We've been asked to bid for the baggage diverters of a group of public airports. Each one swings bags off the line with a belt on an upright drum, and we need a servo motor with a right-angle gearbox to turn the drum. It reverses all day: 63 N m rated, 197 N m peak, 322 rpm, 2.2 kW, from a 400 V servo drive in a cabinet. Lost motion at the output has to stay under 15 arcmin. With the power off, it must hold the rated torque. The drum has its own bearings for the belt pull, but its 100 kg hangs on our output.

The drum's shaft comes up through the gearbox. It is 50 mm with a 14 mm key, and its top end is plain, 30 mm. The drive bolts to an upright plate 163 mm from the shaft's axis, by four M12 screws, 155 mm apart along the motor and 120 mm in height. One pair is 87 mm from the axis, on the motor's side. Some stations use the end opposite the motor instead: same pattern, 110 mm from the axis, with one pair 90 mm from it toward the plate side. Keep within 600 x 300 x 230 mm and 50 kg dry. The halls reach 40 °C, they're full of lint and they get hosed down, so IP56.

The tender scores repair. A fitter has to change the motor without draining the gearbox, and the bearings and seals must be sizes that any dealer stocks. Price counts, but this is a middle-of-the-range product and not the cheapest. Plan on 2,000 a year. We have what any drive maker has: turning, milling, grinding, gear cutting, a winding shop and a paint line, with suppliers for castings in iron and light alloys, forgings, pressings, extrusions, sheet metal, mouldings, heat treatment and catalogue parts.

**Design reasoning**

**1. From the drum back to the motor**

- At 3,000 rpm, 2.2 kW is 7 N m. An output of 322 rpm then needs a ratio of 9.32.
- With 96% assumed for two gear stages, 7 N m gives 7 x 9.32 x 0.96 = 63 N m. The 197 N m peak asks 22 N m of the motor.
- The hanging drum adds 100 x 9.81 = 981 N along the output axis.
- Three needs shape the layout: an upright hollow output, a motor that comes off dry, and a grip that doesn't rattle on reversal.

**2. Turning the corner in two stages**

- A worm gear would be simplest. At an assumed 88%, the same motor gives only 7 x 9.32 x 0.88 = 57 N m, short of the rating.
- A single bevel pair with a 13-tooth pinion needs a 121-tooth wheel. For the same tooth stress on the same face width, that wheel would be 122.5 x √(121/49) = about 190 mm across, and the housing would grow with it.
- So a helical pair, 19:47, drives a bevel pair, 13:49. The bevel wheel's pitch diameter is 122.5 mm.
- The helical pair has module 1.25 and 15° teeth, with centres 42.7 mm apart. The motor axis lies 35 mm beside the output axis; the bevel pinion's axis crosses the output, 24.5 mm above the mid-plane.

**3. Teeth that ordinary machines can cut**

- Spiral bevels run more quietly but need special machines. The pinion's pitch speed is only π x 0.0325 x 20.2 = 2.1 m/s, so straight teeth will do, milled gap by gap.
- At peak, the bevel teeth carry 197 / 0.053 = 3.7 kN at their mean radius. With a form factor of 0.28, the root sees 3,700 / (17 x 2.16 x 0.28) = about 360 MPa. That calls for case-hardened 16MnCr5, which all four gears get. Shock, uneven contact and fatigue from constant reversing aren't in that sum, and have to be worked out before release.
- Lost motion is 0.14 / 61.25 rad, or 7.9 arcmin, from the bevel pair, and 3.1 arcmin from the helical pair: 11 in all.

**4. A motor that comes off dry**

- A pinion on the motor's own shaft would save the adapter, but each motor change would open the oil room.
- Instead, the input shaft has its own bearings and an oil seal in the cover. A jaw coupling joins it to the motor inside a 53.5 mm long adapter. Four nuts free the motor and adapter together.
- The TPU spider's legs are 1° wider than their gaps, so the coupling has no play. Jaws and legs have lead-ins, because the joint closes blind.
- The seal runs at π x 0.028 x 50 = 4.4 m/s on the coupling hub's hardened neck, and is of FKM. A 5 mm weep hole under the adapter shows a leak before oil reaches the motor's seal.

**5. Gripping and hanging the drum**

- A key alone would hammer at each reversal. A slit taper bush and ring therefore grip the 30 mm shaft end, drawn together by six M6 screws. The hollow shaft also has the 14 mm keyway.
- The grip is estimated at 300 N m, 1.5 times the peak.
- The drum's weight pulls the bush into its taper. It passes through the ring to a shoulder in the hollow shaft, then through collar, bevel wheel and spacer to the lower bearing and its circlip. The bevel wheel adds 1.3 kN of tooth thrust, so the path below it carries 2.3 kN.
- Two 32013 taper bearings suit the 65 mm shaft. The upper one sits below the clamp ring, which spreads the shaft. It is also above the oil level, so a sheet-metal ring keeps its grease in.

**6. Torque from a 115 mm square motor, without a fan**

- A fan would clog with lint. The motor gives off its heat through an extruded aluminium housing.
- At about 107 °C, that housing would burn a hand. A slotted tray of 1.5 mm stainless sheet therefore stands 10 mm off the motor's underside, sides and rear end, and a plate covers its top in front of the terminal box. The slots are 10 mm wide: too narrow for a 12 mm test finger, but open enough for lint to be hosed out.
- The stator is 100 mm outside and 100 mm long. At the 56.6 mm rotor, 7 N m is a shear of 14 kPa, and the peak is 44 kPa.
- Four rings of six magnets are each turned 5° from the last. That spreads them over one 20° slot pitch, so their cogging largely cancels.
- A 9 N m permanent-magnet brake holds 9 x 9.32 = 84 N m at the output. A resolver gives the position.

**7. Iron round the gears, aluminium round the motor**

- An aluminium gear housing would be lighter. But the output circlips are 138 mm apart, and a rise of 60 °C would open that length by about 0.09 mm more than the steel shaft grows, which upsets the bearing setting. The 50 kg limit leaves room for grey iron.
- Main walls are 8 to 10 mm, with 26 mm bosses behind the M12 holes. Both mounting faces are machined on every housing, so one part serves all stations.
- The input cover holds one end of both fast shafts. Two dowels keep it in line with the inner bearings.

**8. Wires**

- Three phase leads rise into the terminal box, to studs 15 mm apart with barriers between them. Brake and thermistor share a four-pole strip.
- One M25 entry takes the conduit and the other is plugged. Resolver leads go to their own M23 socket. An earth lead bonds the box to the motor housing.

**How the pieces are made**

- *Gear housing, input cover, adapter:* sand-cast iron, with 1° draft and 2 mm of stock on machined faces.
- *Shields, end cap, terminal box, lid:* die-cast A380, with main walls of about 2.5 to 5 mm, machined at fits, seats and threads.
- *Motor housing:* extruded 6063, so the holes for screws and tie rods come with the section; then bored.
- *Laminations:* 400,000 a year pay for a progressive die.
- *Motor guard:* tray and plate are laser-cut from stainless sheet; the tray is then folded, and welded at its two rear corners.
- *Gears:* hobbed or milled, case-hardened, then ground on their seats. The bevel wheel starts as a forging.
- *Shafts, hubs, clamp parts, spacers:* turned, and ground where bearings, seals or press fits sit.
- *Spider:* injection-moulded. *Gaskets:* die-cut NBR, 1.2 mm, squeezed to 1 mm.
- *Bought:* bearings, seals, circlips, shims, keys, magnets, brake, resolver, fittings and screws.

**Order of assembly**

1. Slide the bevel wheel into the housing, and press the hollow shaft, with the grease ring and the upper bearing's cone on it, down through it. Add spacer, the other bearing rings, shims, circlips and seals.
2. Build both fast shafts into the input cover. Press the coupling hub on before the input shaft's nose bearing, so that no bearing takes the force.
3. Slide this unit into the housing and screw it down. Add the spider.
4. Shrink the wound stator into its housing. Add front shield, rotor, rear shield with brake, resolver, terminal box and clamping hub. Screw the adapter on from the rear, close the end cap and fit the guard.
5. Plug the motor on and fit four nuts. Fit plugs and output clamp, fill with oil through the breather's hole, then fit the breather.

For service, the motor leaves by the same four nuts. The coupling hub has puller threads, and the seal behind it is then free.

**Check against the brief**

- *63 N m rated, 2.2 kW at 40 °C:* to be tested. The winding is estimated at 128 °C, against 155 °C for class F, but the guard will make it warmer.
- *197 N m peak:* to be tested. The output clamp has little reserve against slip, and the hollow shaft's wall over the keyway is only 2.9 mm where the clamp spreads it. With friction assumed at 0.12, the grip strains that wall to 300,000 / (15 x 0.12 x 2π x 13 x 2.9) = about 700 MPa over the ring's length, near the steel's yield. It needs a longer ring, or a keyway that stops below it, unless a full stress calculation clears it.
- *322 rpm; 400 V:* speed met by the ratio, 3,000 / 9.32 = 322. The winding is rated for 400 V, but the voltage it needs at that speed under load is still to be worked out.
- *Lost motion under 15 arcmin:* 11 from the gears' nominal sizes. Tooth errors after hardening add to that, so it is to be tested.
- *Hold 63 N m without power:* 84 N m by the brake's rating; to be tested with the motor hot.
- *100 kg hanging:* missed. The load path is complete, but only friction ties the drum's shaft to it; the clamp's grip is to be tested together with the peak. Needed before release is a disc wider than the bush's 30 mm bore, screwed to the shaft's top end so that a slip can't drop the drum. The model doesn't have it: the buyer has to agree to a tapped hole in that plain end, and to say how high the end stands. Thread and disc can then be sized; there are 34 mm between the heads of the bush's screws.
- *Shaft and both bolt patterns:* met by a 50 mm bore with a 14 mm keyway, a 30 mm clamp, and holes 155 x 120 mm apart, 163 and 110 mm from the axis. There are two conditions besides the tapped hole. The cable exits face the side plate, whose plane is 53 mm from the conduit fitting, so that plate should end short of the terminal box. A plate on the end covers the oil level plug and needs a hole there.
- *600 x 300 x 230 mm:* met, 537 x 260 x 204 with the motor's guard.
- *50 kg dry:* estimated at 44 kg with the guard, which adds 1 kg; to be weighed.
- *IP56:* to be tested. The weep hole leaves the coupling space open, so the seals on either side are the real barrier. The NBR gaskets under end cap and terminal box would harden, as NBR lasts only to about 100 °C; they must become silicone or FKM.
- *Motor change without draining:* met, as the input seal stays in the cover.
- *Stock bearings and seals:* met for the bearings, which are all standard sizes. The 28 x 38 x 6 mm FKM seal is the least common, and is to be confirmed with dealers.
- *Price:* not costed; that must be done before the bid.

Weak spots still open: the outer pinion bearing is small, and its life at constant full power is estimated at only 7,000 to 15,000 hours. The buyer has to state the real duty and the life wanted; if it falls short, a larger bearing must go in. Without a fan, the motor housing may reach about 107 °C, and more inside its guard. The guard leaves the terminal box bare for the cables, and with it the motor's top edges beside and behind the box. The adapter, bolted to the hot housing, is bare too. The top edges need a cover, and so do box and adapter unless they prove cool enough to touch. The lid needs a hot-surface sign, which isn't in the model yet. The motor's heat test must be run with the guard fitted, and must measure those bare parts too. The spider sits between that heat and the gearbox, so its temperature must be measured too; above about 90 °C it needs a more heat-resistant material.

design.py (build123d, millimetres) builds the pieces and their assembly, and ends with product, the parts list, where each made piece names the folder of its shop programs. Its other words: bodies: what moves as one, the first standing still; joins: how the copies of a body hold; joints: a tree, each at 0 in the pose drawn; couples: gears, screws, belts and cables; cables: drawn only; order: each copy with the way it comes from, and how far; show: about six seconds of the product at work; stands: false if it is held, hung or bolted down; mounted: what a wall, door or bench holds; yearly: how many are made in a year; spec: the ratings, loads, sizes and flows of such a product; drives: what moves each axis; tools: tool points with their payload; tolerances: datums, sizes and fits that matter, by piece. Part 1 of 3:

FILE: design.py
"""Servo geared motor: a six-pole synchronous motor, a jaw coupling in its adapter, and a helical-bevel gearbox with a hollow output shaft."""

import functools
import math

from build123d import *

# The output axis is z. Names in _X are stations along the motor, from the output axis; names in _Z are heights from the gearbox's mid-plane.

# ---- Shop standards
EDGE = 0.5  # lead-in chamfer
BREAK = 0.4  # chamfer round the cut faces of sand castings
DRAFT = 1  # sand castings, and the outside of die castings
CORE_DRAFT = 3  # pockets of die castings
STOCK = 2  # machining stock on sand castings
SKIN = 0.5  # machining stock on die castings
DIE_FILLET = 0.8
PRESS, WHEEL_PRESS = 0.04, 0.06  # interference of press fits between ground faces, and of the bevel wheel on the hollow shaft
HUB_PRESS = 0.06  # interference of the short coupling hub on the input shaft
K6, M6 = 0.01, 0.02  # interference of the seats of ball bearings, and of tapered roller bearings
SHRINK = 0.2  # interference of the stator in its aluminium housing, which is warmed to 160 C
STATOR_BAND = (-0.05, 0.05)  # on the sheets' outside: the smallest stack is still tight when the thermistor trips
DOWEL_POSITION = 0.03  # zone for each dowel hole, from the bearing seats that it lines up
SEAT_PLAY = 0.02  # H7 at its upper end: the rings that shims set slide out by hand
SLIP, SPIGOT_PLAY = 0.04, 0.02  # play of slip fits, and of the spigots of the motor's shields
GASKET, GASKET_FREE = 1, 1.2  # as its screws squeeze it, and as cut
SQUEEZE = (GASKET_FREE - GASKET) / 2
PITCH = {2.5: 0.45, 3: 0.5, 4: 0.7, 5: 0.8, 6: 1, 8: 1.25, 12: 1.75}  # ISO 261, coarse
FINE = 1.5  # pitch of plugs and cable entries
CLEAR = {3: 3.4, 4: 4.5, 5: 5.5, 6: 6.6, 8: 9}  # ISO 273
HEADS = {3: (5.5, 2.5), 4: (7, 3), 5: (8.5, 4), 6: (10, 5), 8: (13, 6)}  # ISO 4762: head and key
KEYS = {6: (6, 3.5, 2.8), 12: (8, 5, 3.3), 14: (9, 5.5, 3.8)}  # DIN 6885 by width: height, depth in the shaft, depth in the hub
# DIN 472 and 471: thickness, groove, its width, lug, back, plier hole, gap
CIRCLIPS = {100: (3, 103.5, 3.15, 9.2, 8.4, 3.5, 12), 20: (1.2, 19, 1.3, 4, 2.6, 2, 3.6)}
BALL = {6201: (12, 32, 10), 16004: (20, 42, 8), 6204: (20, 47, 14), 6205: (25, 52, 15)}  # ISO 15: bore, outside, width
# ISO 355: bore, outside, width in all, of the cone, of the cup; roller, count, lean
TAPER = {30202: (15, 35, 11.75, 11, 10, 4.7, 14, 11), 32005: (25, 47, 15, 15, 11.5, 5.2, 19, 14), 32013: (65, 100, 23, 23, 17.5, 8.2, 26, 15.5)}

# ---- Axes
MID = 92  # the mid-plane above the lower end of the hollow shaft
MOTOR_Y = -35
OUTPUT_TURN = 58  # keyway and slit, from +x
MODULE, HELIX, PINION_TEETH, WHEEL_TEETH = 1.25, 15, 19, 47  # first stage
BEVEL_MODULE, BEVEL_PINION_TEETH, BEVEL_WHEEL_TEETH, BEVEL_FACE = 2.5, 13, 49, 17
PRESSURE_ANGLE, BACKLASH, BEVEL_BACKLASH = 20, 0.05, 0.14
BEVEL_ADDENDUM, BEVEL_SHIFT, BEVEL_THICKEN = 0.85, 0.3, 0.05  # in modules; the pinion gains what the wheel gives
PINION_ROOT, PINION_FOOT, WHEEL_ROOT, WHEEL_FOOT = 1.1, 0.6, 1.3, 0.85  # in modules under the pitch cone; the gaps are round below the foot
CASE = 0.2  # carburised depth of all teeth, in modules
CENTRES = MODULE * (PINION_TEETH + WHEEL_TEETH) / 2 / math.cos(math.radians(HELIX))
BEVEL_Z = math.sqrt(CENTRES**2 - MOTOR_Y**2)  # the bevel pinion's axis
RATIO = WHEEL_TEETH / PINION_TEETH * BEVEL_WHEEL_TEETH / BEVEL_PINION_TEETH

# ---- Gear housing; its outline is taken at the parting
BODY_X, BODY_Y, BODY_Z = (-109, 106), (-158.5, 96.5), 74
BODY_CORNER, BODY_CUT, BODY_EDGE = 14, 10, 2
ROOM_X, ROOM_Y, ROOM_Z, ROOM_CORNER = (-89, 96), (-149, 87), 66, 8
BOSS, BOSS_CUT, BOSS_Z, BOSS_SLOPE = 151, 16, 86, 17
SPOT_D, SPOT_Z = 115, 85.5
SEAT_BOSS_D, SEAT_BOSS_Z = 118, {1: 48, -1: 54}  # round the upper and the lower output bearing
FEET_Y, END_FEET_X, PAD = -163, 110, 41
FOOT_SPAN, FOOT_Z, FOOT_M, FOOT_DEPTH = 155, 60, 12, 19
FOOT_XS, FOOT_YS = (-87, -87 + FOOT_SPAN), (-90, -90 + FOOT_SPAN)
FOOT_BOSS, FOOT_BOSS_DEPTH = 26, 31
JOINT_X, JOINT_Y, JOINT_Z, JOINT_CUT = -111, (-160, 49), 77, 9  # the flange that takes the input cover
WINDOW_Y, WINDOW_Z, WINDOW_CORNER, WINDOW_BAY = (-140, 29), 57, 15, 35
WEB_X, WEB_Y, WEB_Z, WEB_BOSS_D = (-85, -65), -54, -9, 42  # carries the inner bearings of both fast shafts
WEB_FACE_D = 66  # spot face behind the helical wheel
COVER_SCREWS = [(y, side * z) for y, z in ((-150, 42), (-100, 67), (-15, 67), (39, 50)) for side in (1, -1)]
COVER_M, COVER_SCREW, COVER_TAP = 8, 20, 16.5
DOWELS, DOWEL_D, DOWEL, DOWEL_IN = [(-150, 0), (37, -8)], 8, 20, 12
BREATHER_Y, BREATHER_M, BREATHER_SPOT = -140, 16, 25
BREATHER_RING, BREATHER_RING_FREE = 1.2, 1.5
PLUG_M, PLUG_SPOT, PLUG_RING = 12, 20, 1.5  # DIN 908
PORT_Z, PORT_BOSS_D, PORT_BOSS = BODY_Z - EDGE, 30, 4
LEVEL_X, LEVEL_Y, LEVEL_Z = 104, -12, 20

# ---- Output
SHAFT_D, SHAFT_BORE, SHAFT_KEY = 65, 50, 14  # bore 50 H7 with a DIN 6885 keyway
BORE_PINCH = 0.02  # the bore's two lands are ground so much wider, for the bearings' cones close them by half of it
RELIEF_D, RELIEF_Z, RELIEF_RAMP = 50.5, (-40, 30), 1  # between the lands, where the wheel's fit closes the bore
SEAL_D, SEAL_W = 100, 10
CIRCLIP_Z, SHIM = {1: 66, -1: 72}, 1  # the upper bearing lies below the clamp ring, which spreads the shaft
CUP_Z = {side: z - SHIM for side, z in CIRCLIP_Z.items()}
CONE_Z = {side: z - TAPER[32013][2] for side, z in CUP_Z.items()}
GREASE_RING_D, GREASE_RING_FLAT_D, GREASE_RING_T = 97, 88, 0.3  # shuts the upper bearing's underside
COLLAR_D, WHEEL_SEAT_D, WHEEL_KEY, WHEEL_KEY_L = 75, 68, 12, 22
HUB_D, HUB_Z, RIM_Z, RIM_D = 88, (-18, 8), -4, 124.6  # bevel wheel
CLAMP_D, CLAMP_BORE, CLAMP_Z, CLAMP_RING = 55, 30, 66, 13  # locking assembly 30 x 55
BUSH_D, BUSH_Z, BUSH_CONE_D, BUSH_CONE, BUSH_TAPER = 53, (82, 89), 35.5, 15, 5
BUSH_PCD, BUSH_M, BUSH_SCREW, FORCING_M, SLIT = 44, 6, 20, 5, 1.6
BUSH_SCREWS = [30 + 60 * k for k in range(6)]
FORCING_HOLES = [60 + 120 * k for k in range(3)]

# ---- Bevel pinion shaft and input shaft
# The pinion's taper bearings stand face to face. The shim behind the inner cup sets the pinion's depth, the one behind the outer cup the preload.
# Both lie loose in their seats: the pinion's head passes the first, and a puller's lips get behind the outer cup.
HEAD_X, FINE_SHIM, CUP_LIP_D, PULLER_D, PULLER_ROOM = -63, 0.5, 41, 30, 1
INNER_CUP_X, OUTER_CONE_X = -69, -114
INNER_CONE_X, OUTER_CUP_X = INNER_CUP_X - TAPER[32005][2], OUTER_CONE_X - TAPER[30202][2]
GEAR_X, GEAR_HUB_D, GEAR_BORE, GEAR_KEY, GEAR_KEY_L = (-109, -87), 31, 20, 6, 20
SHOULDER_R = 0.8  # at the bevel pinion's shoulders, which bend as they turn; the helical wheel's chamfer clears it
PINION_SPACER_D = 25  # bears on the outer cone's back, inside its cage
PINION_X, NOSE_COLLAR_D, NOSE_RELIEF_D = (JOINT_X, -86), 16, 26
END_PLAY = 0.05  # of the input shaft, set by the shim behind its bearing in the cover
NOSE_X = WEB_X[0] + BALL[6201][2]
INPUT_BEARING_X = JOINT_X - BALL[16004][2]
INPUT_SEAT_X = INPUT_BEARING_X - END_PLAY - FINE_SHIM
STUB_D, STUB_M, STUB_TAP = 19, 8, 14  # after a change of the seal, a bolt in the centre thread draws the coupling hub back on

# ---- Input cover
COVER_X, COVER_BOSS_X, COVER_BOSS_END_X, ROUND_D = -125, -130.5, -121, 160
COVER_PAD, COVER_PAD_X = 25, -128
SPIGOT_D, SPIGOT_X, SPIGOT_MOUTH_D = 50, -134.5, 44
INPUT_SEAL, INPUT_SEAL_X = (28, 38, 6), -125.5
COVER_SINK_D, COVER_GRIP = 14, 5.5
STUD_PCD, STUD_M, STUD, STUD_X, STUD_TAP = 130, 8, 30, -148.5, 13.5
DIAGONALS = [45 + 90 * k for k in range(4)]

# ---- Adapter and coupling
ADAPTER_X = COVER_BOSS_X
FLANGE_X, SQUARE, SQUARE_CUT = -184, 115, 9.5  # motor flange: pilot 110, four holes on 130, shaft 19 x 40
PILOT_D, PILOT_H, FLANGE_PCD, FLANGE_M = 110, 3.5, 130, 8
ROUND_T, SQUARE_T, RIB, BLEND = 6.5, 17, 43, 3
CONE_D, CONE_L, NECK_D = (114, 60), 25, 66
BELL_D, BELL_X, RIB_ROOM, RIB_REACH = (94, 52), (-168.5, -147.5), 26, 49
NUT_SEAT_D, NUT_SEAT_PCD = 80, 190
ACCESS_X, ACCESS_SPOT, ACCESS_Z = -148.5, 22, 56.5  # over the clamp screw
WEEP_D = 5  # opposite the plug: oil that passes the input seal runs out here
COUPLING_D, JAW_D, JAWS, JAW_H, JAW_LEAD = 42, 22, 4, 12, 1.5
JAW_ANGLE = 90 / JAWS
HUB_X, PULLER_PCD, PULLER_M = (-130, -126), 34, 4  # the coupling hub's flange, and the threads that draw it off
SPIDER_RING_D, SPIDER_T, SPIDER_PLAY, SPIDER_PRELOAD, SPIDER_LEAD = 16, 12, 1, 1, 1  # 98 Shore A
JAW_ROOT_X = HUB_X[0] - SPIDER_T - SPIDER_PLAY  # of the clamping hub
TIP_D, TIP_L = 19, 40
TIP_X = FLANGE_X + TIP_L
CLAMP_HUB_L, PINCH_R, PINCH_M, PINCH_SCREW, PINCH_SEAT, PINCH_SINK_D = 22, 15, 6, BUSH_SCREW, 6, 10.5
GAP_TURN = 29  # from the slit to the middle of a gap: slit and screw head both lie in that gap, and undercut no jaw
BALANCE_D, BALANCE_PCD, BALANCE_HOLES = 5, (TIP_D + COUPLING_D) / 2, (189, 219)  # in the clamping hub: they make up for its slit and notch

# ---- Motor
REAR_X, REAR_L, CAP_T = -362, 30, 7
MOTOR_L = FLANGE_X - REAR_X
CAP_X = REAR_X - REAR_L - GASKET
GROOVES, GROOVE_PITCH, GROOVE_W, GROOVE_DEPTH = 8, 12, 5.5, 1
DOME_D, DOME_H, DOME_WALL, DOME_EDGE = 98, 11, 2.5, 3
CROWN, CROWN_D = 4, 40  # over the rotor's end
STATOR_D, STATOR_BORE, STATOR_X, LAMINATION, LAMINATIONS = 100, 58, -219, 0.5, 200
STACK = LAMINATION * LAMINATIONS
SLOTS, TOOTH, YOKE, SLOT_MOUTH, TOOTH_TIP = 18, 5, 7.5, 2.2, 1.5
NOTCH_W, NOTCH_DEPTH = 6.4, 2.5  # clocks the sheets in the stacking jig, and the stack as it is shrunk in
HEAD_D, HEAD_L, LINER, WEDGE, LINER_CUFF = (65, 89), 17, 0.3, 0.8, 1.5  # winding heads and slot insulation
EXTRUDED_BORE, FRONT_BAY_D, FRONT_SEAT = 98.5, 103, 16
POLES, MAGNET_ARC, MAGNET_T, MAGNET_L, BAND_T, CORE_D, CORE_BORE = 6, 50, 3.3, 25, 0.5, 49, 30
MAGNET_ROWS = round(STACK / MAGNET_L)
SKEW = 360 / SLOTS / MAGNET_ROWS  # from row to row: over one slot pitch in all, so that their cogging cancels
TIE_PCD, TIE_M, TIE_ROD, TIE_X, MOTOR_SCREW = 117, 5, 190, -375, 200
TIE_VOID = 6  # the rods' way through the extrusion, whose voids wander
MOTOR_WASHER, MOTOR_SPOT_D = (8.4, 15, 1.6), 15.5  # ISO 7092, on a spot face
TIES, CAP_SCREWS = [a + 10 for a in DIAGONALS], [a - 10 for a in DIAGONALS]
LUG_W, LUG_T, LUG_POCKET = 10, 8.5, 11.2
PILOT_RELIEF = 0.4  # in the housing's face, behind the front shield's pilot ring: only the lugs seat, under the tie rods
SHIELD_RIM_D, SHIELD_WEB, SHIELD_HUB_D, FRONT_SPIGOT, REAR_SPIGOT = 94, 4, 59, 15, 4
MOTOR_SEAL, MOTOR_SEAL_X, LIP_D, WAVE_X, WAVE_H = (25, 40, 7), -185, 34, -193.5, 2.4
FRONT_BEARING_X = WAVE_X - WAVE_H - BALL[6205][2]
ROTOR_COLLAR_D, BRAKE_SEAT_D, BRAKE_SHOULDER_D = 32, 25, 28
BRAKE_X, BRAKE_D, BRAKE_L, BRAKE_GAP, BRAKE_HUB_X, BRAKE_SPIGOT = REAR_X - SHIELD_WEB, 80, 22, 0.3, -326, 1.5
BRAKE_PCD, BRAKE_M, BRAKE_SCREW = 70, 4, 12  # a shim at the armature's hub sets the gap, which a feeler gauge reaches through the hole for the leads
REAR_BEARING_X = BRAKE_X - BRAKE_SPIGOT - BALL[6204][2]
REAR_WALL, REAR_FLOOR, BRAKE_FLOOR, REAR_HUB_D, REAR_NOSE_D, REAR_SHOULDER_D = 2.5, 5, 8, 54, 43, 40
RESOLVER_X, RESOLVER_D, RESOLVER_L, RESOLVER_BORE, RESOLVER_SHOULDER_D, RESOLVER_PITCH = -388, 37, 16, 10, 14, 0.75  # size 15
CLEAT_PCD, CLEAT_D, CLEAT_T, CLEAT_BOSS, CLEATS = 47, 12, 2, 6.5, [30 + 120 * k for k in range(3)]
CLEAT_HEEL = 0.2  # the resolver's flange stands so far out of its seat, so that the clamps squeeze it
RESOLVER_THREAD, CENTRE_HOLE = 7, 3
SHAFT_END_X = RESOLVER_X - RESOLVER_L - RESOLVER_THREAD + 1
CAP_M, CAP_SCREW, CAP_GRIP, CAP_SINK_D, CAP_TAP, CAP_BOSS = 4, 12, 2.8, 8, 10, 7.5
SMALL_M, SMALL_SCREW, SMALL_TAP = 3, 8, 7

# ---- Terminal box and feedback socket
BOX_X, BOX_BASE, BOX_H, BOX_CUT, BOX_WALL = -306, (104, 80), 39, 10.5, 3
FLUTE_R = 8  # the corners are hollow under the lid's screws
RIM, RIM_T, RIM_CORNER = (114, 92), 5, 7
LID_H, LID_LIP, LID_STEP, LID_SEAT, LID_NOTCH, LID_CUT, LID_FIELD_D = 13.5, 3, 2.5, 6, 6, 14, 60
LID_SCREWS, BOX_M, LID_SCREW, LID_TAP = (100, 80), 4, 12, 6.5
BOX_SCREWS, BOX_SCREW, BOX_TAP, GASKET_RIM = (80, 50), 12, 9.2, 8
ENTRY_M, ENTRY_SPAN, ENTRY_Z, ENTRY_SPOT, ENTRY_WALL = 25, 40, 17.5, 32.5, 5.5  # M25 x 1.5
ENTRY_Y = -BOX_BASE[1] / 2
LEAD_X, LEAD_D = -338, 16
# The board stands between the two entries, and the free sides of board and strip face the room behind the open one.
POST_D, POST_H, BOARD_AT, BOARD_SCREWS, STRIP_H, STRIP_AT, STRIP_SCREWS = 8, 11, (-4, 2), 56, 7.5, (31, 13), 16
EARTH_AT, EARTH_H, FRAME_EARTH_AT, EARTH_SCREW, EARTH_TAP = (36, -16), 5.5, (-29, 17.5), 8, 7  # earth screws of the box and of the motor housing
EARTH_WINDOW = (27, 12.7)  # in the box's floor, over the housing's earth screw
WASHER_T, LOCK_WASHER_T = 0.8, 0.9  # M4
BOARD, BOARD_PITCH, STRIP_PITCH = (20, 66, 8), 15, 8
BARRIER_T, BARRIER_H = 2, 10  # beside each stud: 15 of creepage to its neighbours and to the board's screws
SOCKET_X, SOCKET_BASE, SOCKET_SCREWS, SOCKET_HOLE, SOCKET_PAD = -377, 25, 19.8, 10, 48
SOCKET_H, SOCKET_AXIS, SOCKET_D, SOCKET_NECK, SOCKET_REACH = 42.5, 30.5, 23, 19, 30  # M23

# ---- Motor guard: a tray round the motor, and a plate over its top in front of the terminal box
GUARD_T, GUARD_GAP, GUARD_BEND, GUARD_SLOT, GUARD_PITCH, GUARD_ROWS, GUARD_REAR_ROWS = 1.5, 10, 3, (100, 10), 20, 11, 5
GUARD_X = CAP_X - CAP_T - DOME_H - CROWN - GUARD_GAP - GUARD_T
GUARD_L, GUARD_HALF = FLANGE_X - GUARD_X, SQUARE / 2 + GUARD_GAP + GUARD_T
GUARD_XS = [(GUARD_X + FLANGE_X) / 2 + k * GUARD_PITCH for k in (-1.5, 4.5)]  # the posts stand between the slots
GUARD_POST_Z, GUARD_PLATE_Y, GUARD_PLATE_L = 24, 25, 62  # the side posts stand on lands between the housing's grooves
GUARD_SCREW, GUARD_POST_TAIL, GUARD_POST_TAP = 6, 8, 6

LOW, HIGH = (Align.CENTER, Align.CENTER, Align.MIN), (Align.CENTER, Align.CENTER, Align.MAX)


def polar(d, angles):
    return [(d / 2 * math.cos(math.radians(a)), d / 2 * math.sin(math.radians(a))) for a in angles]


def grid(size):
    return [(i * size[0] / 2, j * size[1] / 2) for i, j in ((1, 1), (-1, 1), (-1, -1), (1, -1))]


def lean(height, angle=DRAFT):
    return height * math.tan(math.radians(angle))


def facing(normal, points):
    """Places on a face, with z pointing out of the metal."""
    return Locations(*[Plane(origin=p, z_dir=normal) for p in points])


def stepped(start, *steps, edge=EDGE, bore=False, origin=None):
    """Half the section of a shaft or bore from (diameter, end) steps, with its outer corners chamfered."""
    way, origin, points = -1 if bore else 1, start if origin is None else origin, []
    radii = [None, *(d / 2 for d, _ in steps), None]
    for (d, end), before, after in zip(steps, radii, radii[2:]):
        r = d / 2
        first, last = (edge if other is None else max(0, min(edge, way * (r - other) / 2)) for other in (before, after))
        points += [(r - way * first, start), (r, start + first)] if first else [(r, start)]
        points += [(r, end - last), (r - way * last, end)] if last else [(r, end)]
        start = end
    return [(r, z - origin) for r, z in points]


def section(outside, inside=None):
    """The sketch that is revolved about z."""
    inside = inside or [(0, outside[0][1]), (0, outside[-1][1])]
    return Plane.XZ * Face(Wire.make_polygon([*outside, *inside[::-1]]))


def drilled_hole(d, depth):
    Cylinder(d / 2, depth, align=HIGH, mode=Mode.SUBTRACT)


def tapped_hole(m, depth):
    drilled_hole(m, depth)
    drilled_hole(tap_drill(m), drill_depth(m, depth))


def tap_drill(m, pitch=None):
    return round(m - (pitch or PITCH[m]) + 0.01, 1)


def drill_depth(m, depth):
    return depth + 2 * PITCH[m]


def hub_keyway(width, bore, start, end):
    with Locations((0, 0, start)):
        Box(bore / 2 + KEYS[width][2], width, end - start, align=(Align.MIN, Align.CENTER, Align.MIN), mode=Mode.SUBTRACT)


def key_seat(width, length, d, middle, side=1):
    """The sketch of a closed keyway's floor, on the +x or -x side of a shaft."""
    with BuildSketch(Plane(origin=(side * (d / 2 - KEYS[width][1]), 0, middle), x_dir=(0, 0, 1), z_dir=(side, 0, 0)), mode=Mode.PRIVATE) as floor:
        SlotOverall(length, width)
    return floor.sketch


def octagon(width, height, cut):
    x, y = width / 2, height / 2
    return [(x, cut - y), (x, y - cut), (x - cut, y), (cut - x, y), (-x, y - cut), (-x, cut - y), (cut - x, -y), (x - cut, -y)]


def rectangle(xs, ys):
    with Locations((xs[0], ys[0])):
        Rectangle(xs[1] - xs[0], ys[1] - ys[0], align=Align.MIN)


def block(xs, ys, zs, mode=Mode.ADD):
    with Locations((min(xs), min(ys), min(zs))):
        Box(*(abs(b - a) for a, b in (xs, ys, zs)), align=Align.MIN, mode=mode)


def break_edges(faces):
    chamfer([edge for face in faces for edge in face.outer_wire().edges()], BREAK)


def inside_corners(part):
    """The edges at which two faces meet in a hollow."""
    sides = {}
    for face in part.faces():
        for edge in face.edges():
            sides.setdefault(edge, []).append(face.normal_at(edge @ 0.5))
    return [edge for edge, (a, *b) in sides.items() if b and a.dot(b[0]) < 0.97 and part.is_inside(edge @ 0.5 + (a - b[0]).normalized() * 0.1)]


# ================================================================ Gear housing
FOOT_HOLES = [(x, FEET_Y, side * FOOT_Z) for x in FOOT_XS for side in (1, -1)]
END_FOOT_HOLES = [(END_FEET_X, y, side * FOOT_Z) for y in FOOT_YS for side in (1, -1)]


@functools.cache
def housing_casting():
    """The outside as cast, parted at the mid-plane, with stock on the pads and the cover flange."""
    (x0, x1), (y0, y1), over = BODY_X, BODY_Y, STOCK + lean(JOINT_Z)
    with BuildPart() as body:
        with BuildSketch() as plan:
            Polygon((x0, y0), (x1 - BODY_CUT, y0), (x1, y0 + BODY_CUT), (x1, y1), (x0, y1), align=None)
            fillet(plan.vertices().group_by(Axis.Y)[-1], BODY_CORNER)
            fillet([v for v in plan.vertices() if v.X > 0 and v.Y < 0], BODY_CUT / 2)
        extrude(amount=BODY_Z, taper=DRAFT)
        fillet(body.edges().group_by(Axis.Z)[-1], BODY_EDGE)
        with BuildSketch():  # foot pads
            for x in FOOT_XS:
                rectangle((x - PAD / 2, x + PAD / 2), (FEET_Y - over, ROOM_Y[0]))
            for y in FOOT_YS:
                rectangle((ROOM_X[1], END_FEET_X + over), (y - PAD / 2, y + PAD / 2))
        extrude(amount=BODY_Z, taper=DRAFT)
        with BuildPart() as strip:  # cover flange
            with BuildSketch():
                rectangle((JOINT_X - over, ROOM_X[0] + lean(JOINT_Z)), (JOINT_Y[0] - lean(JOINT_Z), JOINT_Y[1] + lean(JOINT_Z)))
            flange = extrude(amount=JOINT_Z, taper=DRAFT)
            chamfer(flange.edges().group_by(Axis.Z)[-1].filter_by(Axis.X), JOINT_CUT)
            fillet(strip.edges().group_by(Axis.Z)[-1].sort_by(Axis.X)[-1], JOINT_Z - BODY_Z - EDGE)
        with BuildSketch(Plane.XY.offset(BODY_Z)) as plan:  # output boss
            Polygon(*octagon(BOSS, BOSS, BOSS_CUT), align=None)
            fillet(plan.vertices(), BOSS_CUT / 2)
        extrude(amount=BOSS_Z - BODY_Z, taper=BOSS_SLOPE)
        fillet(body.edges().group_by(Axis.Z)[-1], BODY_EDGE)
        fillet([e for e in body.edges().filter_by_position(Axis.Z, BODY_Z, BODY_Z) if e.distance_to((0, 0, BODY_Z)) < BOSS * 0.65 and e.length < BOSS],
               BODY_EDGE * 1.5)
        mirror(about=Plane.XY)  # underside
    return body.part


def window():
    """The opening in the cover flange, seen along x."""
    with BuildSketch(mode=Mode.PRIVATE) as opening:
        rectangle(WINDOW_Y, (-WINDOW_Z, WINDOW_Z))
        fillet(opening.vertices(), WINDOW_CORNER)
        with Locations((0, BEVEL_Z)):
            Circle(WINDOW_BAY)
    return opening.sketch


@functools.cache
def housing_room():
    """The oil room as the core forms it."""
    with BuildPart() as room:
        block(ROOM_X, ROOM_Y, (-ROOM_Z, ROOM_Z))
        fillet(room.edges(), ROOM_CORNER)
        with BuildSketch(Plane.YZ.offset(WEB_X[1])) as web:
            rectangle((WEB_Y, BODY_Y[1]), (WEB_Z, BODY_Z))
            with Locations((MOTOR_Y, 0)):
                Circle(WEB_BOSS_D / 2 + EDGE / 5)
        extrude(amount=JOINT_X - WEB_X[1], mode=Mode.SUBTRACT)
        extrude(Plane.YZ.offset(WEB_X[0] - STOCK) * window(), amount=BODY_X[0] - WEB_X[0] - 3 * STOCK)
        for side in (1, -1):
            with facing((0, 0, side), [(0, 0, side * SEAT_BOSS_Z[side])]):
                Cone(SEAT_BOSS_D / 2, SEAT_BOSS_D / 2 + BODY_EDGE, BODY_Z - SEAT_BOSS_Z[side], align=LOW, mode=Mode.SUBTRACT)
            with facing((0, 0, side), [(0, BREATHER_Y, side * (ROOM_Z - PORT_BOSS))]):
                Cone(PORT_BOSS_D / 2, PORT_BOSS_D / 2 + PORT_BOSS, 2 * PORT_BOSS, align=LOW, mode=Mode.SUBTRACT)
        for normal, holes in (((0, -1, 0), FOOT_HOLES), ((1, 0, 0), END_FOOT_HOLES)):
            with facing(normal, holes):
                Cone(FOOT_BOSS / 2, FOOT_BOSS / 2 + BODY_EDGE, FOOT_BOSS_DEPTH, align=HIGH, mode=Mode.SUBTRACT)
    return room.part


def output_bore(side):
    thick, groove, width = CIRCLIPS[SEAL_D][:3]
    z0, z1 = CIRCLIP_Z[side] + thick - width, CIRCLIP_Z[side] + thick
    r = SEAL_D / 2
    return [(r, SEAT_BOSS_Z[side] - 1), (r, z0), (groove / 2, z0), (groove / 2, z1), (r, z1), (r, SPOT_Z - EDGE), (r + EDGE, SPOT_Z), (SPOT_D / 2, SPOT_Z),
            (SPOT_D / 2, BOSS_Z - BREAK), (SPOT_D / 2 + BREAK, BOSS_Z)]


def make_gear_housing():
    far = 2 * BOSS
    with BuildPart() as housing:
        add(housing_casting())
        add(housing_room(), mode=Mode.SUBTRACT)
        block((JOINT_X, -far), (-far, far), (-far, far), Mode.SUBTRACT)
        block((END_FEET_X, far), (-far, far), (-far, far), Mode.SUBTRACT)
        block((-far, far), (FEET_Y, -far), (-far, far), Mode.SUBTRACT)
        flange, *_, end_pads = housing.faces().group_by(Axis.X)
        break_edges([*flange, *end_pads, *housing.faces().group_by(Axis.Y)[0]])
        for side in (1, -1):
            revolve(section([(r, side * z) for r, z in output_bore(side)]), Axis.Z, mode=Mode.SUBTRACT)
            with facing((0, 0, side), [(0, BREATHER_Y, side * BODY_Z)]):  # breather above, drain below
                drilled_hole(BREATHER_SPOT if side > 0 else PLUG_SPOT, BODY_Z - PORT_Z)
                drilled_hole(BREATHER_M if side > 0 else PLUG_M, BODY_Z - ROOM_Z + 2 * PORT_BOSS)
        with facing((1, 0, 0), [(END_FEET_X, LEVEL_Y, LEVEL_Z)]):
            drilled_hole(PLUG_SPOT, END_FEET_X - LEVEL_X)
            drilled_hole(PLUG_M, END_FEET_X - ROOM_X[1] + 1)
        for normal, holes in (((0, -1, 0), FOOT_HOLES), ((1, 0, 0), END_FOOT_HOLES)):
            with facing(normal, holes):
                tapped_hole(FOOT_M, FOOT_DEPTH)
                Cone(FOOT_M / 2, FOOT_M / 2 + 2 * EDGE, 2 * EDGE, align=HIGH, mode=Mode.SUBTRACT)
        with facing((-1, 0, 0), [(JOINT_X, y, z) for y, z in COVER_SCREWS]):
            tapped_hole(COVER_M, COVER_TAP)
        with facing((-1, 0, 0), [(JOINT_X, y, z) for y, z in DOWELS]):
            drilled_hole(DOWEL_D, DOWEL_IN + 1)
        cup = TAPER[32005][1] + SEAT_PLAY
        with facing((-1, 0, 0), [(WEB_X[0], 0, BEVEL_Z)]):  # bevel pinion bearing
            Cylinder(WEB_FACE_D / 2, STOCK + 1, align=LOW, mode=Mode.SUBTRACT)
            drilled_hole(cup, INNER_CUP_X + FINE_SHIM - WEB_X[0])
            drilled_hole(CUP_LIP_D, WEB_X[1] - WEB_X[0] + 1)
            Cone(cup / 2, cup / 2 + EDGE, EDGE, align=HIGH, mode=Mode.SUBTRACT)
        nose = BALL[6201][1] + SEAT_PLAY
        with facing((-1, 0, 0), [(WEB_X[0], MOTOR_Y, 0)]):  # input shaft's nose bearing
            Cylinder(WEB_BOSS_D / 2 - 1, STOCK + 1, align=LOW, mode=Mode.SUBTRACT)
            drilled_hole(nose, NOSE_X - WEB_X[0])
            drilled_hole(NOSE_RELIEF_D, NOSE_X - WEB_X[0] + STOCK)
            Cone(nose / 2, nose / 2 + EDGE, EDGE, align=HIGH, mode=Mode.SUBTRACT)
    return housing.part


# ================================================================ Input cover: origin on the motor's axis in the joint face, z along +x
BEVEL_AT = (-MOTOR_Y, BEVEL_Z)
COVER_T, COVER_BOSS, SPIGOT_H = JOINT_X - COVER_X, JOINT_X - COVER_BOSS_X, JOINT_X - SPIGOT_X
INPUT_BORE = stepped(SPIGOT_X, (SPIGOT_MOUTH_D, INPUT_SEAL_X), (INPUT_SEAL[1], INPUT_SEAT_X), (BALL[16004][1] + SEAT_PLAY, JOINT_X), bore=True,
                     origin=JOINT_X)
CUP_SEAT = JOINT_X - OUTER_CUP_X + FINE_SHIM


def on_cover(points):
    return [(y - MOTOR_Y, z) for y, z in points]


COVER_PARTING = COVER_BOSS_END_X - JOINT_X
OPEN_SINKS = [at for at in on_cover(COVER_SCREWS) if math.hypot(*at) > ROUND_D / 2]  # the adapter covers the others


@functools.cache
def cover_casting():
    """Parted where the round boss ends."""
    middle, width = sum(JOINT_Y) / 2 - MOTOR_Y, JOINT_Y[1] - JOINT_Y[0]
    with BuildPart() as cover:
        with BuildSketch(Plane.XY.offset(COVER_PARTING), mode=Mode.PRIVATE) as plan:
            with Locations((middle, 0)):
                Polygon(*octagon(width, 2 * JOINT_Z, JOINT_CUT), align=None)
        extrude(plan.sketch, amount=STOCK - COVER_PARTING, taper=DRAFT)
        extrude(plan.sketch, amount=-COVER_T - COVER_PARTING, taper=DRAFT)
        with BuildSketch(Plane.XY.offset(-COVER_T)):  # pads at the two corners beside the feet
            with Locations(*[(JOINT_Y[0] - MOTOR_Y, side * JOINT_Z) for side in (1, -1)]):
                RectangleRounded(2 * COVER_PAD, 2 * COVER_PAD, COVER_PAD / 5)
            with Locations((middle, 0)):
                Polygon(*octagon(width - EDGE, 2 * JOINT_Z - EDGE, JOINT_CUT), align=None, mode=Mode.INTERSECT)
        extrude(amount=COVER_PAD_X - COVER_X, taper=CORE_DRAFT)
        with Locations((0, 0, COVER_PARTING)):
            Cone(ROUND_D / 2 - lean(COVER_BOSS), ROUND_D / 2, COVER_BOSS + COVER_PARTING + STOCK, align=HIGH)
        with BuildPart():  # the blend at the boss's foot
            with Locations((0, 0, -COVER_T)):
                Cylinder(ROUND_D / 2 + STOCK - EDGE / 2, STOCK, align=HIGH)
                with Locations((0, 0, -STOCK)):
                    Torus(ROUND_D / 2 + STOCK - EDGE / 2, STOCK, mode=Mode.SUBTRACT)
            extrude(plan.sketch, amount=-COVER_BOSS, taper=2 * CORE_DRAFT, mode=Mode.INTERSECT)
        Cone(SPIGOT_D / 2 + STOCK, SPIGOT_D / 2 + 2 * STOCK, SPIGOT_H + STOCK, align=HIGH)
    return cover.part


def make_input_cover():
    with BuildPart() as cover:
        add(cover_casting())
        split(bisect_by=Plane.XY, keep=Keep.BOTTOM)
        spigot = stepped(SPIGOT_X, (SPIGOT_D - SLIP, COVER_BOSS_X), (2 * ROUND_D, JOINT_X), origin=JOINT_X)[:3]
        revolve(section([(0, -SPIGOT_H), *spigot, (ROUND_D / 2 + 1, -COVER_BOSS), (ROUND_D / 2 + 1, -SPIGOT_H - 2 * STOCK)], [(0, -SPIGOT_H - 2 * STOCK)]),
                Axis.Z, mode=Mode.SUBTRACT)
        break_edges([face for z in (0, -COVER_BOSS) for face in cover.faces().filter_by_position(Axis.Z, z, z)])
        revolve(section(INPUT_BORE), Axis.Z, mode=Mode.SUBTRACT)
        cup = TAPER[30202][1] + SEAT_PLAY
        with Locations(BEVEL_AT):  # the pinion's outer bearing: a blind seat, which keeps the oil in
            drilled_hole(cup, CUP_SEAT)
            drilled_hole(PULLER_D, CUP_SEAT + PULLER_ROOM)
            Cone(cup / 2, cup / 2 + EDGE, EDGE, align=HIGH, mode=Mode.SUBTRACT)
        with Locations(*on_cover(COVER_SCREWS)):
            drilled_hole(CLEAR[COVER_M], COVER_BOSS)
            with Locations((0, 0, -COVER_GRIP)):
                drilled_hole(COVER_SINK_D, COVER_BOSS)
        with facing((0, 0, -1), [(x, y, -COVER_T) for x, y in OPEN_SINKS]):
            Cone(COVER_SINK_D / 2, COVER_SINK_D / 2 + BREAK, BREAK, align=HIGH, mode=Mode.SUBTRACT)
        with Locations(*on_cover(DOWELS)):
            drilled_hole(DOWEL_D + SLIP / 2, COVER_BOSS)
        with facing((0, 0, -1), [(x, y, -COVER_BOSS) for x, y in polar(STUD_PCD, DIAGONALS)]):
            tapped_hole(STUD_M, STUD_TAP)
    return cover.part


# ================================================================ Adapter: origin in its round flange's face, z along +x, y up
ADAPTER_L = ADAPTER_X - FLANGE_X
ADAPTER_BORE = stepped(ADAPTER_X - ROUND_T - 2 * STOCK, (SPIGOT_D, ADAPTER_X), bore=True, origin=ADAPTER_X)[1:]
PILOT_RECESS = stepped(FLANGE_X, (PILOT_D, FLANGE_X + PILOT_H + EDGE), (BELL_D[0], ADAPTER_X), bore=True, origin=ADAPTER_X, edge=EDGE)[:3]


@functools.cache
def adapter_casting():
    """Parted through its axis, between the upper and the lower rib."""
    half, back, front = SQUARE / 2, -ADAPTER_L + SQUARE_T, -ROUND_T - 2 * EDGE
    wide = half + lean(half - SQUARE_CUT)
    with BuildPart() as body:
        with BuildPart():  # round flange
            with BuildSketch(Plane.XZ):
                rectangle((-ROUND_D, ROUND_D), (front - lean(ROUND_D / 2), STOCK + lean(ROUND_D / 2)))
            extrude(amount=ROUND_D, taper=DRAFT)
            Cylinder(ROUND_D / 2 + STOCK, ADAPTER_L, mode=Mode.INTERSECT)
        with BuildPart():  # square flange
            with BuildSketch(Plane.XZ):
                rectangle((-wide, wide), (-ADAPTER_L - STOCK - lean(half), back + lean(half)))
            flange = extrude(amount=half, taper=DRAFT)
            chamfer(flange.edges().group_by(Axis.Y)[0].filter_by(Axis.Z), SQUARE_CUT)
        for width, height in ((RIB / 2 + lean(half), half), (wide, RIB / 2)):  # the cross of ribs
            with BuildSketch(Plane.XZ):
                rectangle((-width, width), (back - STOCK, front + STOCK))
            extrude(amount=height, taper=DRAFT)
        mirror(about=Plane.XZ)
        with Locations((0, 0, back - EDGE)):
            Cone(CONE_D[0] / 2, CONE_D[1] / 2, CONE_L, align=LOW)
            Cylinder(NECK_D / 2, front - back + STOCK, align=LOW)
        fillet(inside_corners(body.part), BLEND)
    return body.part


@functools.cache
def adapter_room():
    """The bell round the coupling as the core forms it."""
    z0, z1 = (x - ADAPTER_X for x in BELL_X)
    neck, end = SPIGOT_D / 2 - STOCK, -ADAPTER_L - 2 * STOCK
    with BuildPart() as room:
        revolve(section([(BELL_D[0] / 2, end), (BELL_D[0] / 2, z0), (BELL_D[1] / 2, z1), (BELL_D[1] / 2, -ROUND_T - 2 * STOCK), (neck, -ROUND_T),
                         (neck, 2 * STOCK)]), Axis.Z)
        with BuildSketch(Plane.XY.offset(z0)):
            RectangleRounded(2 * RIB_REACH, RIB_ROOM, 2 * STOCK)
            RectangleRounded(RIB_ROOM, 2 * RIB_REACH, 2 * STOCK)
        ribs = extrude(amount=-ROUND_T - STOCK - z0, mode=Mode.PRIVATE)
        add(ribs.fillet(STOCK, ribs.edges().group_by(Axis.Z)[-1]))
    return room.part


def make_adapter():
    with BuildPart() as adapter:
        add(adapter_casting())
        add(adapter_room(), mode=Mode.SUBTRACT)
        rim = ROUND_D / 2
        revolve(section([(rim, -ADAPTER_L), (rim, -EDGE), (rim - EDGE, 0)]), Axis.Z, mode=Mode.INTERSECT)
        break_edges(adapter.faces().group_by(Axis.Z)[0])
        revolve(section(ADAPTER_BORE), Axis.Z, mode=Mode.SUBTRACT)
        revolve(section(PILOT_RECESS), Axis.Z, mode=Mode.SUBTRACT)
        with Locations(*polar(STUD_PCD, DIAGONALS)):
            drilled_hole(CLEAR[STUD_M], 2 * ROUND_T)
        with Locations(*[(x, y, -ROUND_T) for x, y in polar(NUT_SEAT_PCD, DIAGONALS)]):
            drilled_hole(NUT_SEAT_D, 2 * STOCK)
        with facing((0, 0, -1), [(x, y, -ADAPTER_L) for x, y in polar(FLANGE_PCD, DIAGONALS)]):
            drilled_hole(FLANGE_M, SQUARE_T + 1)
        with facing((0, 1, 0), [(0, ACCESS_Z, ACCESS_X - ADAPTER_X)]):
            Cylinder(ACCESS_SPOT / 2, ROUND_D, align=LOW, mode=Mode.SUBTRACT)
            drilled_hole(PLUG_M, ACCESS_Z - RIB_REACH + 1)
        with facing((0, -1, 0), [(0, -SQUARE / 2, ACCESS_X - ADAPTER_X)]):
            drilled_hole(WEEP_D, SQUARE / 2 - RIB_REACH + 1)
    return adapter.part


# ================================================================ Gears
def involute(angle):
    return math.tan(angle) - angle


def half_tooth(radius, pitch_radius, thickness, pressure):
    """Half the angle of an involute tooth at that radius; under the base circle the flank is radial."""
    base = pitch_radius * math.cos(pressure)
    return thickness / 2 / pitch_radius + involute(pressure) - involute(math.acos(min(base / radius, 1)))


def pitch_radius(teeth):
    return MODULE * teeth / 2 / math.cos(math.radians(HELIX))


def tip_d(teeth):
    return round(2 * (pitch_radius(teeth) + MODULE), 2)


def helical_teeth(teeth, hand, start, end):
    """The toothed cylinder, with a tooth on +x half way along; hand 1 is right."""
    r, slant = pitch_radius(teeth), math.cos(math.radians(HELIX))
    pressure = math.atan(math.tan(math.radians(PRESSURE_ANGLE)) / slant)
    root, tip = r - 1.25 * MODULE, r + MODULE + 0.1
    foot = max(root, r * math.cos(pressure))
    twist = hand * math.degrees((end - start) * math.tan(math.radians(HELIX)) / r)

    def at(radius, k, side):
        turn = 2 * math.pi * k / teeth + side * half_tooth(radius, r, (math.pi * MODULE / 2 - BACKLASH) / slant, pressure) - math.radians(twist) / 2
        return Vector(radius * math.cos(turn), radius * math.sin(turn), start)

    edges = []
    for k in range(teeth):
        rising, falling = ([at(radius, k, side) for radius in (root, (foot + tip) / 2, tip)] for side in (-1, 1))
        edges += [Edge.make_three_point_arc(*rising), Edge.make_line(rising[2], falling[2]), Edge.make_three_point_arc(*falling[::-1]),
                  Edge.make_line(falling[0], at(root, k + 1, -1))]
    return Solid.extrude_linear_with_rotation(Face(Wire(edges)), (0, 0, start), (0, 0, end - start), twist)


CONE_DISTANCE = BEVEL_MODULE * math.hypot(BEVEL_PINION_TEETH, BEVEL_WHEEL_TEETH) / 2


def cone_angle(teeth):
    return math.asin(BEVEL_MODULE * teeth / 2 / CONE_DISTANCE)


def bevel_heights(teeth):
    """Root, foot of the flank and tip over the pitch cone, at the heel."""
    pinion, wheel = (-PINION_ROOT, -PINION_FOOT, BEVEL_ADDENDUM + BEVEL_SHIFT), (-WHEEL_ROOT, -WHEEL_FOOT, BEVEL_ADDENDUM - BEVEL_SHIFT)
    return [BEVEL_MODULE * share for share in (pinion if teeth == BEVEL_PINION_TEETH else wheel)]


def on_cone(teeth, height, distance=CONE_DISTANCE):
    """Radius and z, the apex being the origin and the gear below it, of the line that stands so high over the pitch cone at the heel."""
    angle, scale = cone_angle(teeth), distance / CONE_DISTANCE
    return scale * (CONE_DISTANCE * math.sin(angle) + height * math.cos(angle)), scale * (height * math.sin(angle) - CONE_DISTANCE * math.cos(angle))


def bevel_flank(teeth, height):
    """A point at the heel on the +y flank of the gap that lies on +x."""
    angle, pressure = cone_angle(teeth), math.radians(PRESSURE_ANGLE)
    back, way = CONE_DISTANCE * math.tan(angle), 1 if teeth == BEVEL_PINION_TEETH else -1
    thickness = BEVEL_MODULE * (math.pi / 2 + way * (2 * BEVEL_SHIFT * math.tan(pressure) + BEVEL_THICKEN)) - BEVEL_BACKLASH / 2
    turn = math.pi / teeth - half_tooth(back + height, back, thickness, pressure) / math.cos(angle)
    r, z = on_cone(teeth, height)
    return Vector(r * math.cos(turn), r * math.sin(turn), z)


def bevel_gap(teeth):
    """One tooth gap, lofted toward the apex."""
    root, foot, tip = bevel_heights(teeth)
    way, (r, z) = Vector(math.sin(cone_angle(teeth)), 0, -math.cos(cone_angle(teeth))), on_cone(teeth, root)
    flank = [bevel_flank(teeth, foot + (tip + EDGE - foot) * k / 6) for k in range(7)]
    ends = []
    for distance in (CONE_DISTANCE - BEVEL_FACE - 3, CONE_DISTANCE + 3):
        bottom, *left = [p * (distance / p.dot(way)) for p in (Vector(r, 0, z), *flank)]
        right = [Vector(p.X, -p.Y, p.Z) for p in left]
        floor = Edge.make_three_point_arc(right[0], bottom, left[0])
        ends.append(Wire([Edge.make_spline(left), Edge.make_line(left[-1], right[-1]), Edge.make_spline(right[::-1]), floor]))
    return Solid.make_loft(ends, ruled=True)


def bevel_wheel_outline():
    """Half the blank's section from the hub's lower face to its upper one; the origin is the cone's apex."""
    tip = bevel_heights(BEVEL_WHEEL_TEETH)[2]
    toe, low, top, rim = CONE_DISTANCE - BEVEL_FACE, HUB_Z[0] - BEVEL_Z, HUB_Z[1] - BEVEL_Z, RIM_Z - BEVEL_Z
    heel_tip, toe_tip = on_cone(BEVEL_WHEEL_TEETH, tip), on_cone(BEVEL_WHEEL_TEETH, tip, toe)
    slope = math.tan(cone_angle(BEVEL_WHEEL_TEETH))
    return [(HUB_D / 2 - EDGE, low), (HUB_D / 2, low + EDGE), (HUB_D / 2, rim - STOCK), (HUB_D / 2 + STOCK, rim), (RIM_D / 2 - EDGE, rim),
            (RIM_D / 2, rim + EDGE), (RIM_D / 2, heel_tip[1] - (RIM_D / 2 - heel_tip[0]) * slope), heel_tip, toe_tip, (toe_tip[0] - (toe_tip[1] - top), top)]


BEVEL_WHEEL_BORE = stepped(HUB_Z[0], (WHEEL_SEAT_D, HUB_Z[1]), bore=True, origin=BEVEL_Z, edge=2 * EDGE)


def make_bevel_wheel():
    with BuildPart() as wheel:
        revolve(section(bevel_wheel_outline(), BEVEL_WHEEL_BORE), Axis.Z)
        with PolarLocations(0, BEVEL_WHEEL_TEETH):
            add(bevel_gap(BEVEL_WHEEL_TEETH), mode=Mode.SUBTRACT)
        hub_keyway(WHEEL_KEY, WHEEL_SEAT_D, HUB_Z[0] - BEVEL_Z, HUB_Z[1] - BEVEL_Z)
    return wheel.part


GEAR_KEY_X = sum(GEAR_X) / 2 + 1
BEVEL_SHAFT_END_X = OUTER_CONE_X - TAPER[30202][3]
BEVEL_SEATS = (TAPER[30202][0] + M6, OUTER_CONE_X + EDGE), (GEAR_BORE + PRESS, INNER_CONE_X), (TAPER[32005][0] + M6, HEAD_X)


def bevel_pinion_outline():
    """From the shank's end to the toe; the origin is the cone's apex, on the output axis."""
    tip = bevel_heights(BEVEL_PINION_TEETH)[2]
    toe = CONE_DISTANCE - BEVEL_FACE
    shank = stepped(BEVEL_SHAFT_END_X, *BEVEL_SEATS, (COLLAR_D, 0), origin=0)[:-4]
    heel_tip, toe_tip = on_cone(BEVEL_PINION_TEETH, tip), on_cone(BEVEL_PINION_TEETH, tip, toe)
    return [*shank, (heel_tip[0] - STOCK, HEAD_X), heel_tip, toe_tip]

def make_bevel_pinion():
    with BuildPart() as pinion:
        revolve(section(bevel_pinion_outline()), Axis.Z)
        fillet([pinion.edges().filter_by(GeomType.CIRCLE).sort_by_distance((d / 2, 0, shoulder))[0] for d, shoulder in BEVEL_SEATS], SHOULDER_R)
        with PolarLocations(0, BEVEL_PINION_TEETH):
            add(bevel_gap(BEVEL_PINION_TEETH), mode=Mode.SUBTRACT)
        extrude(key_seat(GEAR_KEY, GEAR_KEY_L, GEAR_BORE, GEAR_KEY_X), amount=GEAR_KEY, mode=Mode.SUBTRACT)
    return pinion.part


HELICAL_WHEEL = stepped(GEAR_X[0], (tip_d(WHEEL_TEETH), GEAR_X[1]), (GEAR_HUB_D, INNER_CONE_X))
HELICAL_WHEEL_BORE = stepped(GEAR_X[0], (GEAR_BORE, INNER_CONE_X), bore=True, edge=2 * EDGE)


def make_helical_wheel():
    face, length = GEAR_X[1] - GEAR_X[0], INNER_CONE_X - GEAR_X[0]
    with BuildPart() as wheel:
        add(helical_teeth(WHEEL_TEETH, -1, -1, face + 1))
        Cylinder(GEAR_HUB_D / 2 + 1, length, align=LOW)
        revolve(section(HELICAL_WHEEL, HELICAL_WHEEL_BORE), Axis.Z, mode=Mode.INTERSECT)
        hub_keyway(GEAR_KEY, GEAR_BORE, 0, length)
    return wheel.part


PINION_SPACER = stepped(OUTER_CONE_X, (PINION_SPACER_D, GEAR_X[0])), stepped(OUTER_CONE_X, (GEAR_BORE + 0.2, GEAR_X[0]), bore=True)


def make_pinion_spacer():  # carries the bearings' thrust from the helical wheel to the outer cone
    with BuildPart() as spacer:
        revolve(section(*PINION_SPACER), Axis.Z)
    return spacer.part


STUB_X = HUB_X[0] + EDGE
INPUT_SHAFT = stepped(STUB_X, (STUB_D + HUB_PRESS, INPUT_BEARING_X + EDGE), (BALL[16004][0] + K6, PINION_X[0]), (tip_d(PINION_TEETH), PINION_X[1]),
                      (NOSE_COLLAR_D, WEB_X[0]), (BALL[6201][0] + K6, NOSE_X))


def make_input_shaft():
    with BuildPart() as shaft:
        add(helical_teeth(PINION_TEETH, 1, PINION_X[0] - STUB_X - 1, PINION_X[1] - STUB_X + 1))
        Cylinder(BALL[16004][0] / 2 + EDGE, NOSE_X - STUB_X, align=LOW)
        revolve(section(INPUT_SHAFT), Axis.Z, mode=Mode.INTERSECT)
        with facing((0, 0, -1), [(0, 0, 0)]):
            tapped_hole(STUB_M, STUB_TAP)
    return shaft.part


WHEEL_SPACER = stepped(-CONE_Z[-1], (COLLAR_D, HUB_Z[0])), stepped(-CONE_Z[-1], (SHAFT_D + 0.2, HUB_Z[0]), bore=True)


def make_wheel_spacer():
    with BuildPart() as spacer:
        revolve(section(*WHEEL_SPACER), Axis.Z)
    return spacer.part


# ================================================================ Output
WHEEL_KEY_Z = sum(HUB_Z) / 2
HOLLOW_SHAFT = stepped(-MID, (SHAFT_D + M6, HUB_Z[0] + EDGE), (WHEEL_SEAT_D + WHEEL_PRESS, HUB_Z[1]), (COLLAR_D, CONE_Z[1] - GREASE_RING_T),
                       (SHAFT_D + M6, MID), origin=0, edge=2 * EDGE)
LAND_D = SHAFT_BORE + BORE_PINCH
PLAIN_BORE = stepped(-MID, (LAND_D, CLAMP_Z), (CLAMP_D, MID), bore=True, origin=0)
BORE_RELIEF = [(LAND_D / 2, RELIEF_Z[0]), (RELIEF_D / 2, RELIEF_Z[0] + RELIEF_RAMP), (RELIEF_D / 2, RELIEF_Z[1] - RELIEF_RAMP), (LAND_D / 2, RELIEF_Z[1])]
HOLLOW_SHAFT_BORE = [*PLAIN_BORE[:2], *BORE_RELIEF, *PLAIN_BORE[2:]]


def make_hollow_shaft():  # heat-treated alloy steel, for the clamp ring spreads a wall of 2.9 over the keyway
    with BuildPart() as shaft:
        revolve(section(HOLLOW_SHAFT, HOLLOW_SHAFT_BORE), Axis.Z)
        hub_keyway(SHAFT_KEY, SHAFT_BORE, -MID, MID)
        extrude(key_seat(WHEEL_KEY, WHEEL_KEY_L, WHEEL_SEAT_D, WHEEL_KEY_Z, -1), amount=WHEEL_KEY, mode=Mode.SUBTRACT)
    return shaft.part


def taper_radius(z):
    return BUSH_CONE_D / 2 - lean(BUSH_Z[0] - z, BUSH_TAPER)


BUSH_T = BUSH_Z[1] - BUSH_Z[0]
CLAMP_BUSH = ([(taper_radius(BUSH_Z[0] - BUSH_CONE), -BUSH_CONE), (BUSH_CONE_D / 2, 0), *stepped(0, (BUSH_D, BUSH_T))],
              stepped(-BUSH_CONE, (CLAMP_BORE, BUSH_T), bore=True, origin=0))
CLAMP_RING_SECTION = stepped(0, (CLAMP_D, CLAMP_RING)), [(taper_radius(CLAMP_Z), 0), (taper_radius(CLAMP_Z + CLAMP_RING), CLAMP_RING)]


def make_clamp_bush():  # its six screws at 10 N m give 300 N m on the machine's shaft; the three tapped holes force it loose
    with BuildPart() as bush:
        revolve(section(*CLAMP_BUSH), Axis.Z)
        with Locations(*[(x, y, BUSH_T) for x, y in polar(BUSH_PCD, BUSH_SCREWS)]):
            drilled_hole(CLEAR[BUSH_M], BUSH_T)
        with Locations(*[(x, y, BUSH_T) for x, y in polar(BUSH_PCD, FORCING_HOLES)]):
            drilled_hole(FORCING_M, BUSH_T)
        block((0, BUSH_D), (-SLIT / 2, SLIT / 2), (-BUSH_CONE, BUSH_T), Mode.SUBTRACT)
    return bush.part


def make_clamp_ring():
    with BuildPart() as ring:
        revolve(section(*CLAMP_RING_SECTION), Axis.Z)
        with Locations(*[(x, y, CLAMP_RING) for x, y in polar(BUSH_PCD, BUSH_SCREWS)]):
            drilled_hole(BUSH_M, CLAMP_RING)
        block((0, CLAMP_D), (-SLIT / 2, SLIT / 2), (0, CLAMP_RING), Mode.SUBTRACT)
    return ring.part


# ================================================================ Jaw coupling: each hub has its origin at the root of its jaws, which point to +z
COUPLING_HUB = (stepped(HUB_X[0] - INPUT_BEARING_X, (INPUT_SEAL[0], HUB_X[0] - HUB_X[1]), (COUPLING_D, JAW_H), origin=0, edge=2 * EDGE),
                stepped(HUB_X[0] - INPUT_BEARING_X, (STUB_D, 0), (JAW_D, JAW_H), bore=True, origin=0))
CLAMPING_HUB = stepped(-CLAMP_HUB_L, (COUPLING_D, JAW_H), origin=0), stepped(-CLAMP_HUB_L, (TIP_D, 0), (JAW_D, JAW_H), bore=True, origin=0)
JAW_GAPS = [360 / JAWS * k for k in range(JAWS)]
CLAMPING_GAPS = [GAP_TURN + angle for angle in JAW_GAPS]
PINCH_Z = ACCESS_X - JAW_ROOT_X


def sectors(angles, width):
    """Wedges about the axis that reach past every coupling part."""
    return [Face(Wire.make_polygon([(0, 0), *polar(2 * STATOR_D, (a - width / 2, a + width / 2))])) for a in angles]


def jaw_gaps(angles):
    """Cuts the gaps between the jaws, with a lead-in at the tip of each flank."""
    for gap in sectors(angles, 360 / JAWS - JAW_ANGLE):
        extrude(gap, amount=JAW_H, mode=Mode.SUBTRACT)
        extrude(Pos(0, 0, JAW_H - JAW_LEAD) * gap, amount=JAW_LEAD, taper=-45, mode=Mode.SUBTRACT)


def make_coupling_hub():  # its ground fit holds 50 N m at the least, without play and oil-tight; the neck is hardened for the seal
    with BuildPart() as hub:
        revolve(section(*COUPLING_HUB), Axis.Z)
        jaw_gaps(JAW_GAPS)
        with Locations(*polar(PULLER_PCD, JAW_GAPS)):
            drilled_hole(PULLER_M, HUB_X[1] - HUB_X[0])
    return hub.part


def make_clamping_hub():
    with BuildPart() as hub:
        revolve(section(*CLAMPING_HUB), Axis.Z)
        jaw_gaps(CLAMPING_GAPS)
        block((0, COUPLING_D), (-SLIT / 2, SLIT / 2), (-CLAMP_HUB_L, 0), Mode.SUBTRACT)
        with BuildSketch(Plane.XZ.offset(-PINCH_SEAT)):  # a notch for the screw's head, open to the gap
            with Locations((PINCH_R - PINCH_SINK_D / 2, PINCH_Z - PINCH_SINK_D / 2)):
                RectangleRounded(COUPLING_D, COUPLING_D, PINCH_SINK_D / 2, align=Align.MIN)
        extrude(amount=-COUPLING_D, mode=Mode.SUBTRACT)
        with facing((0, 1, 0), [(PINCH_R, PINCH_SEAT, PINCH_Z)]):
            drilled_hole(CLEAR[PINCH_M], PINCH_SEAT)
            drilled_hole(PINCH_M, COUPLING_D)
        with Locations(*polar(BALANCE_PCD, BALANCE_HOLES)):
            drilled_hole(BALANCE_D, CLAMP_HUB_L)
    return hub.part


def make_spider():  # its origin is its mid-plane, where the mould parts
    with BuildPart() as spider:
        with BuildSketch():
            Circle(COUPLING_D / 2 - EDGE)
            for gap in sectors([(2 * k + 1) * JAW_ANGLE for k in range(2 * JAWS)], JAW_ANGLE - SPIDER_PRELOAD):  # narrower than the jaws, so there is no play
                add(gap, mode=Mode.SUBTRACT)
            Circle(JAW_D / 2 - EDGE / 2)
        extrude(amount=SPIDER_T / 2, taper=DRAFT)
        chamfer(spider.faces().sort_by(Axis.Z)[-1].edges().filter_by(lambda edge: edge.length > JAW_H * 0.7 and edge.center().length < COUPLING_D / 2 - 2),
                SPIDER_LEAD)
        Cone(SPIDER_RING_D / 2, SPIDER_RING_D / 2 + lean(SPIDER_T / 2), SPIDER_T / 2, align=LOW, mode=Mode.SUBTRACT)
        mirror(about=Plane.XY)
    return spider.part


# ================================================================ Motor: z runs along +x, y is up
def housing_outline():
    """The extruded section: a square with cut corners and grooved sides."""
    corners, half = octagon(SQUARE, SQUARE, SQUARE_CUT), SQUARE / 2
    side = []
    for k in range(GROOVES):
        y = (k - (GROOVES - 1) / 2) * GROOVE_PITCH
        side += [(half, y - GROOVE_W / 2), (half - GROOVE_DEPTH, y - GROOVE_W / 2 + GROOVE_DEPTH), (half - GROOVE_DEPTH, y + GROOVE_W / 2 - GROOVE_DEPTH),
                 (half, y + GROOVE_W / 2)]
    right = [corners[0], *side, *corners[1:4]]
    return right + [(-x, -y) for x, y in right]


HOUSING_BORE = [*stepped(REAR_X, (STATOR_D - SHRINK, STATOR_X), (EXTRUDED_BORE, FLANGE_X - FRONT_SEAT), (STATOR_D, FLANGE_X - LUG_T),
                         (FRONT_BAY_D, FLANGE_X - PILOT_RELIEF), bore=True),
                (PILOT_D / 2, MOTOR_L - PILOT_RELIEF), (PILOT_D / 2 + PILOT_RELIEF, MOTOR_L)]
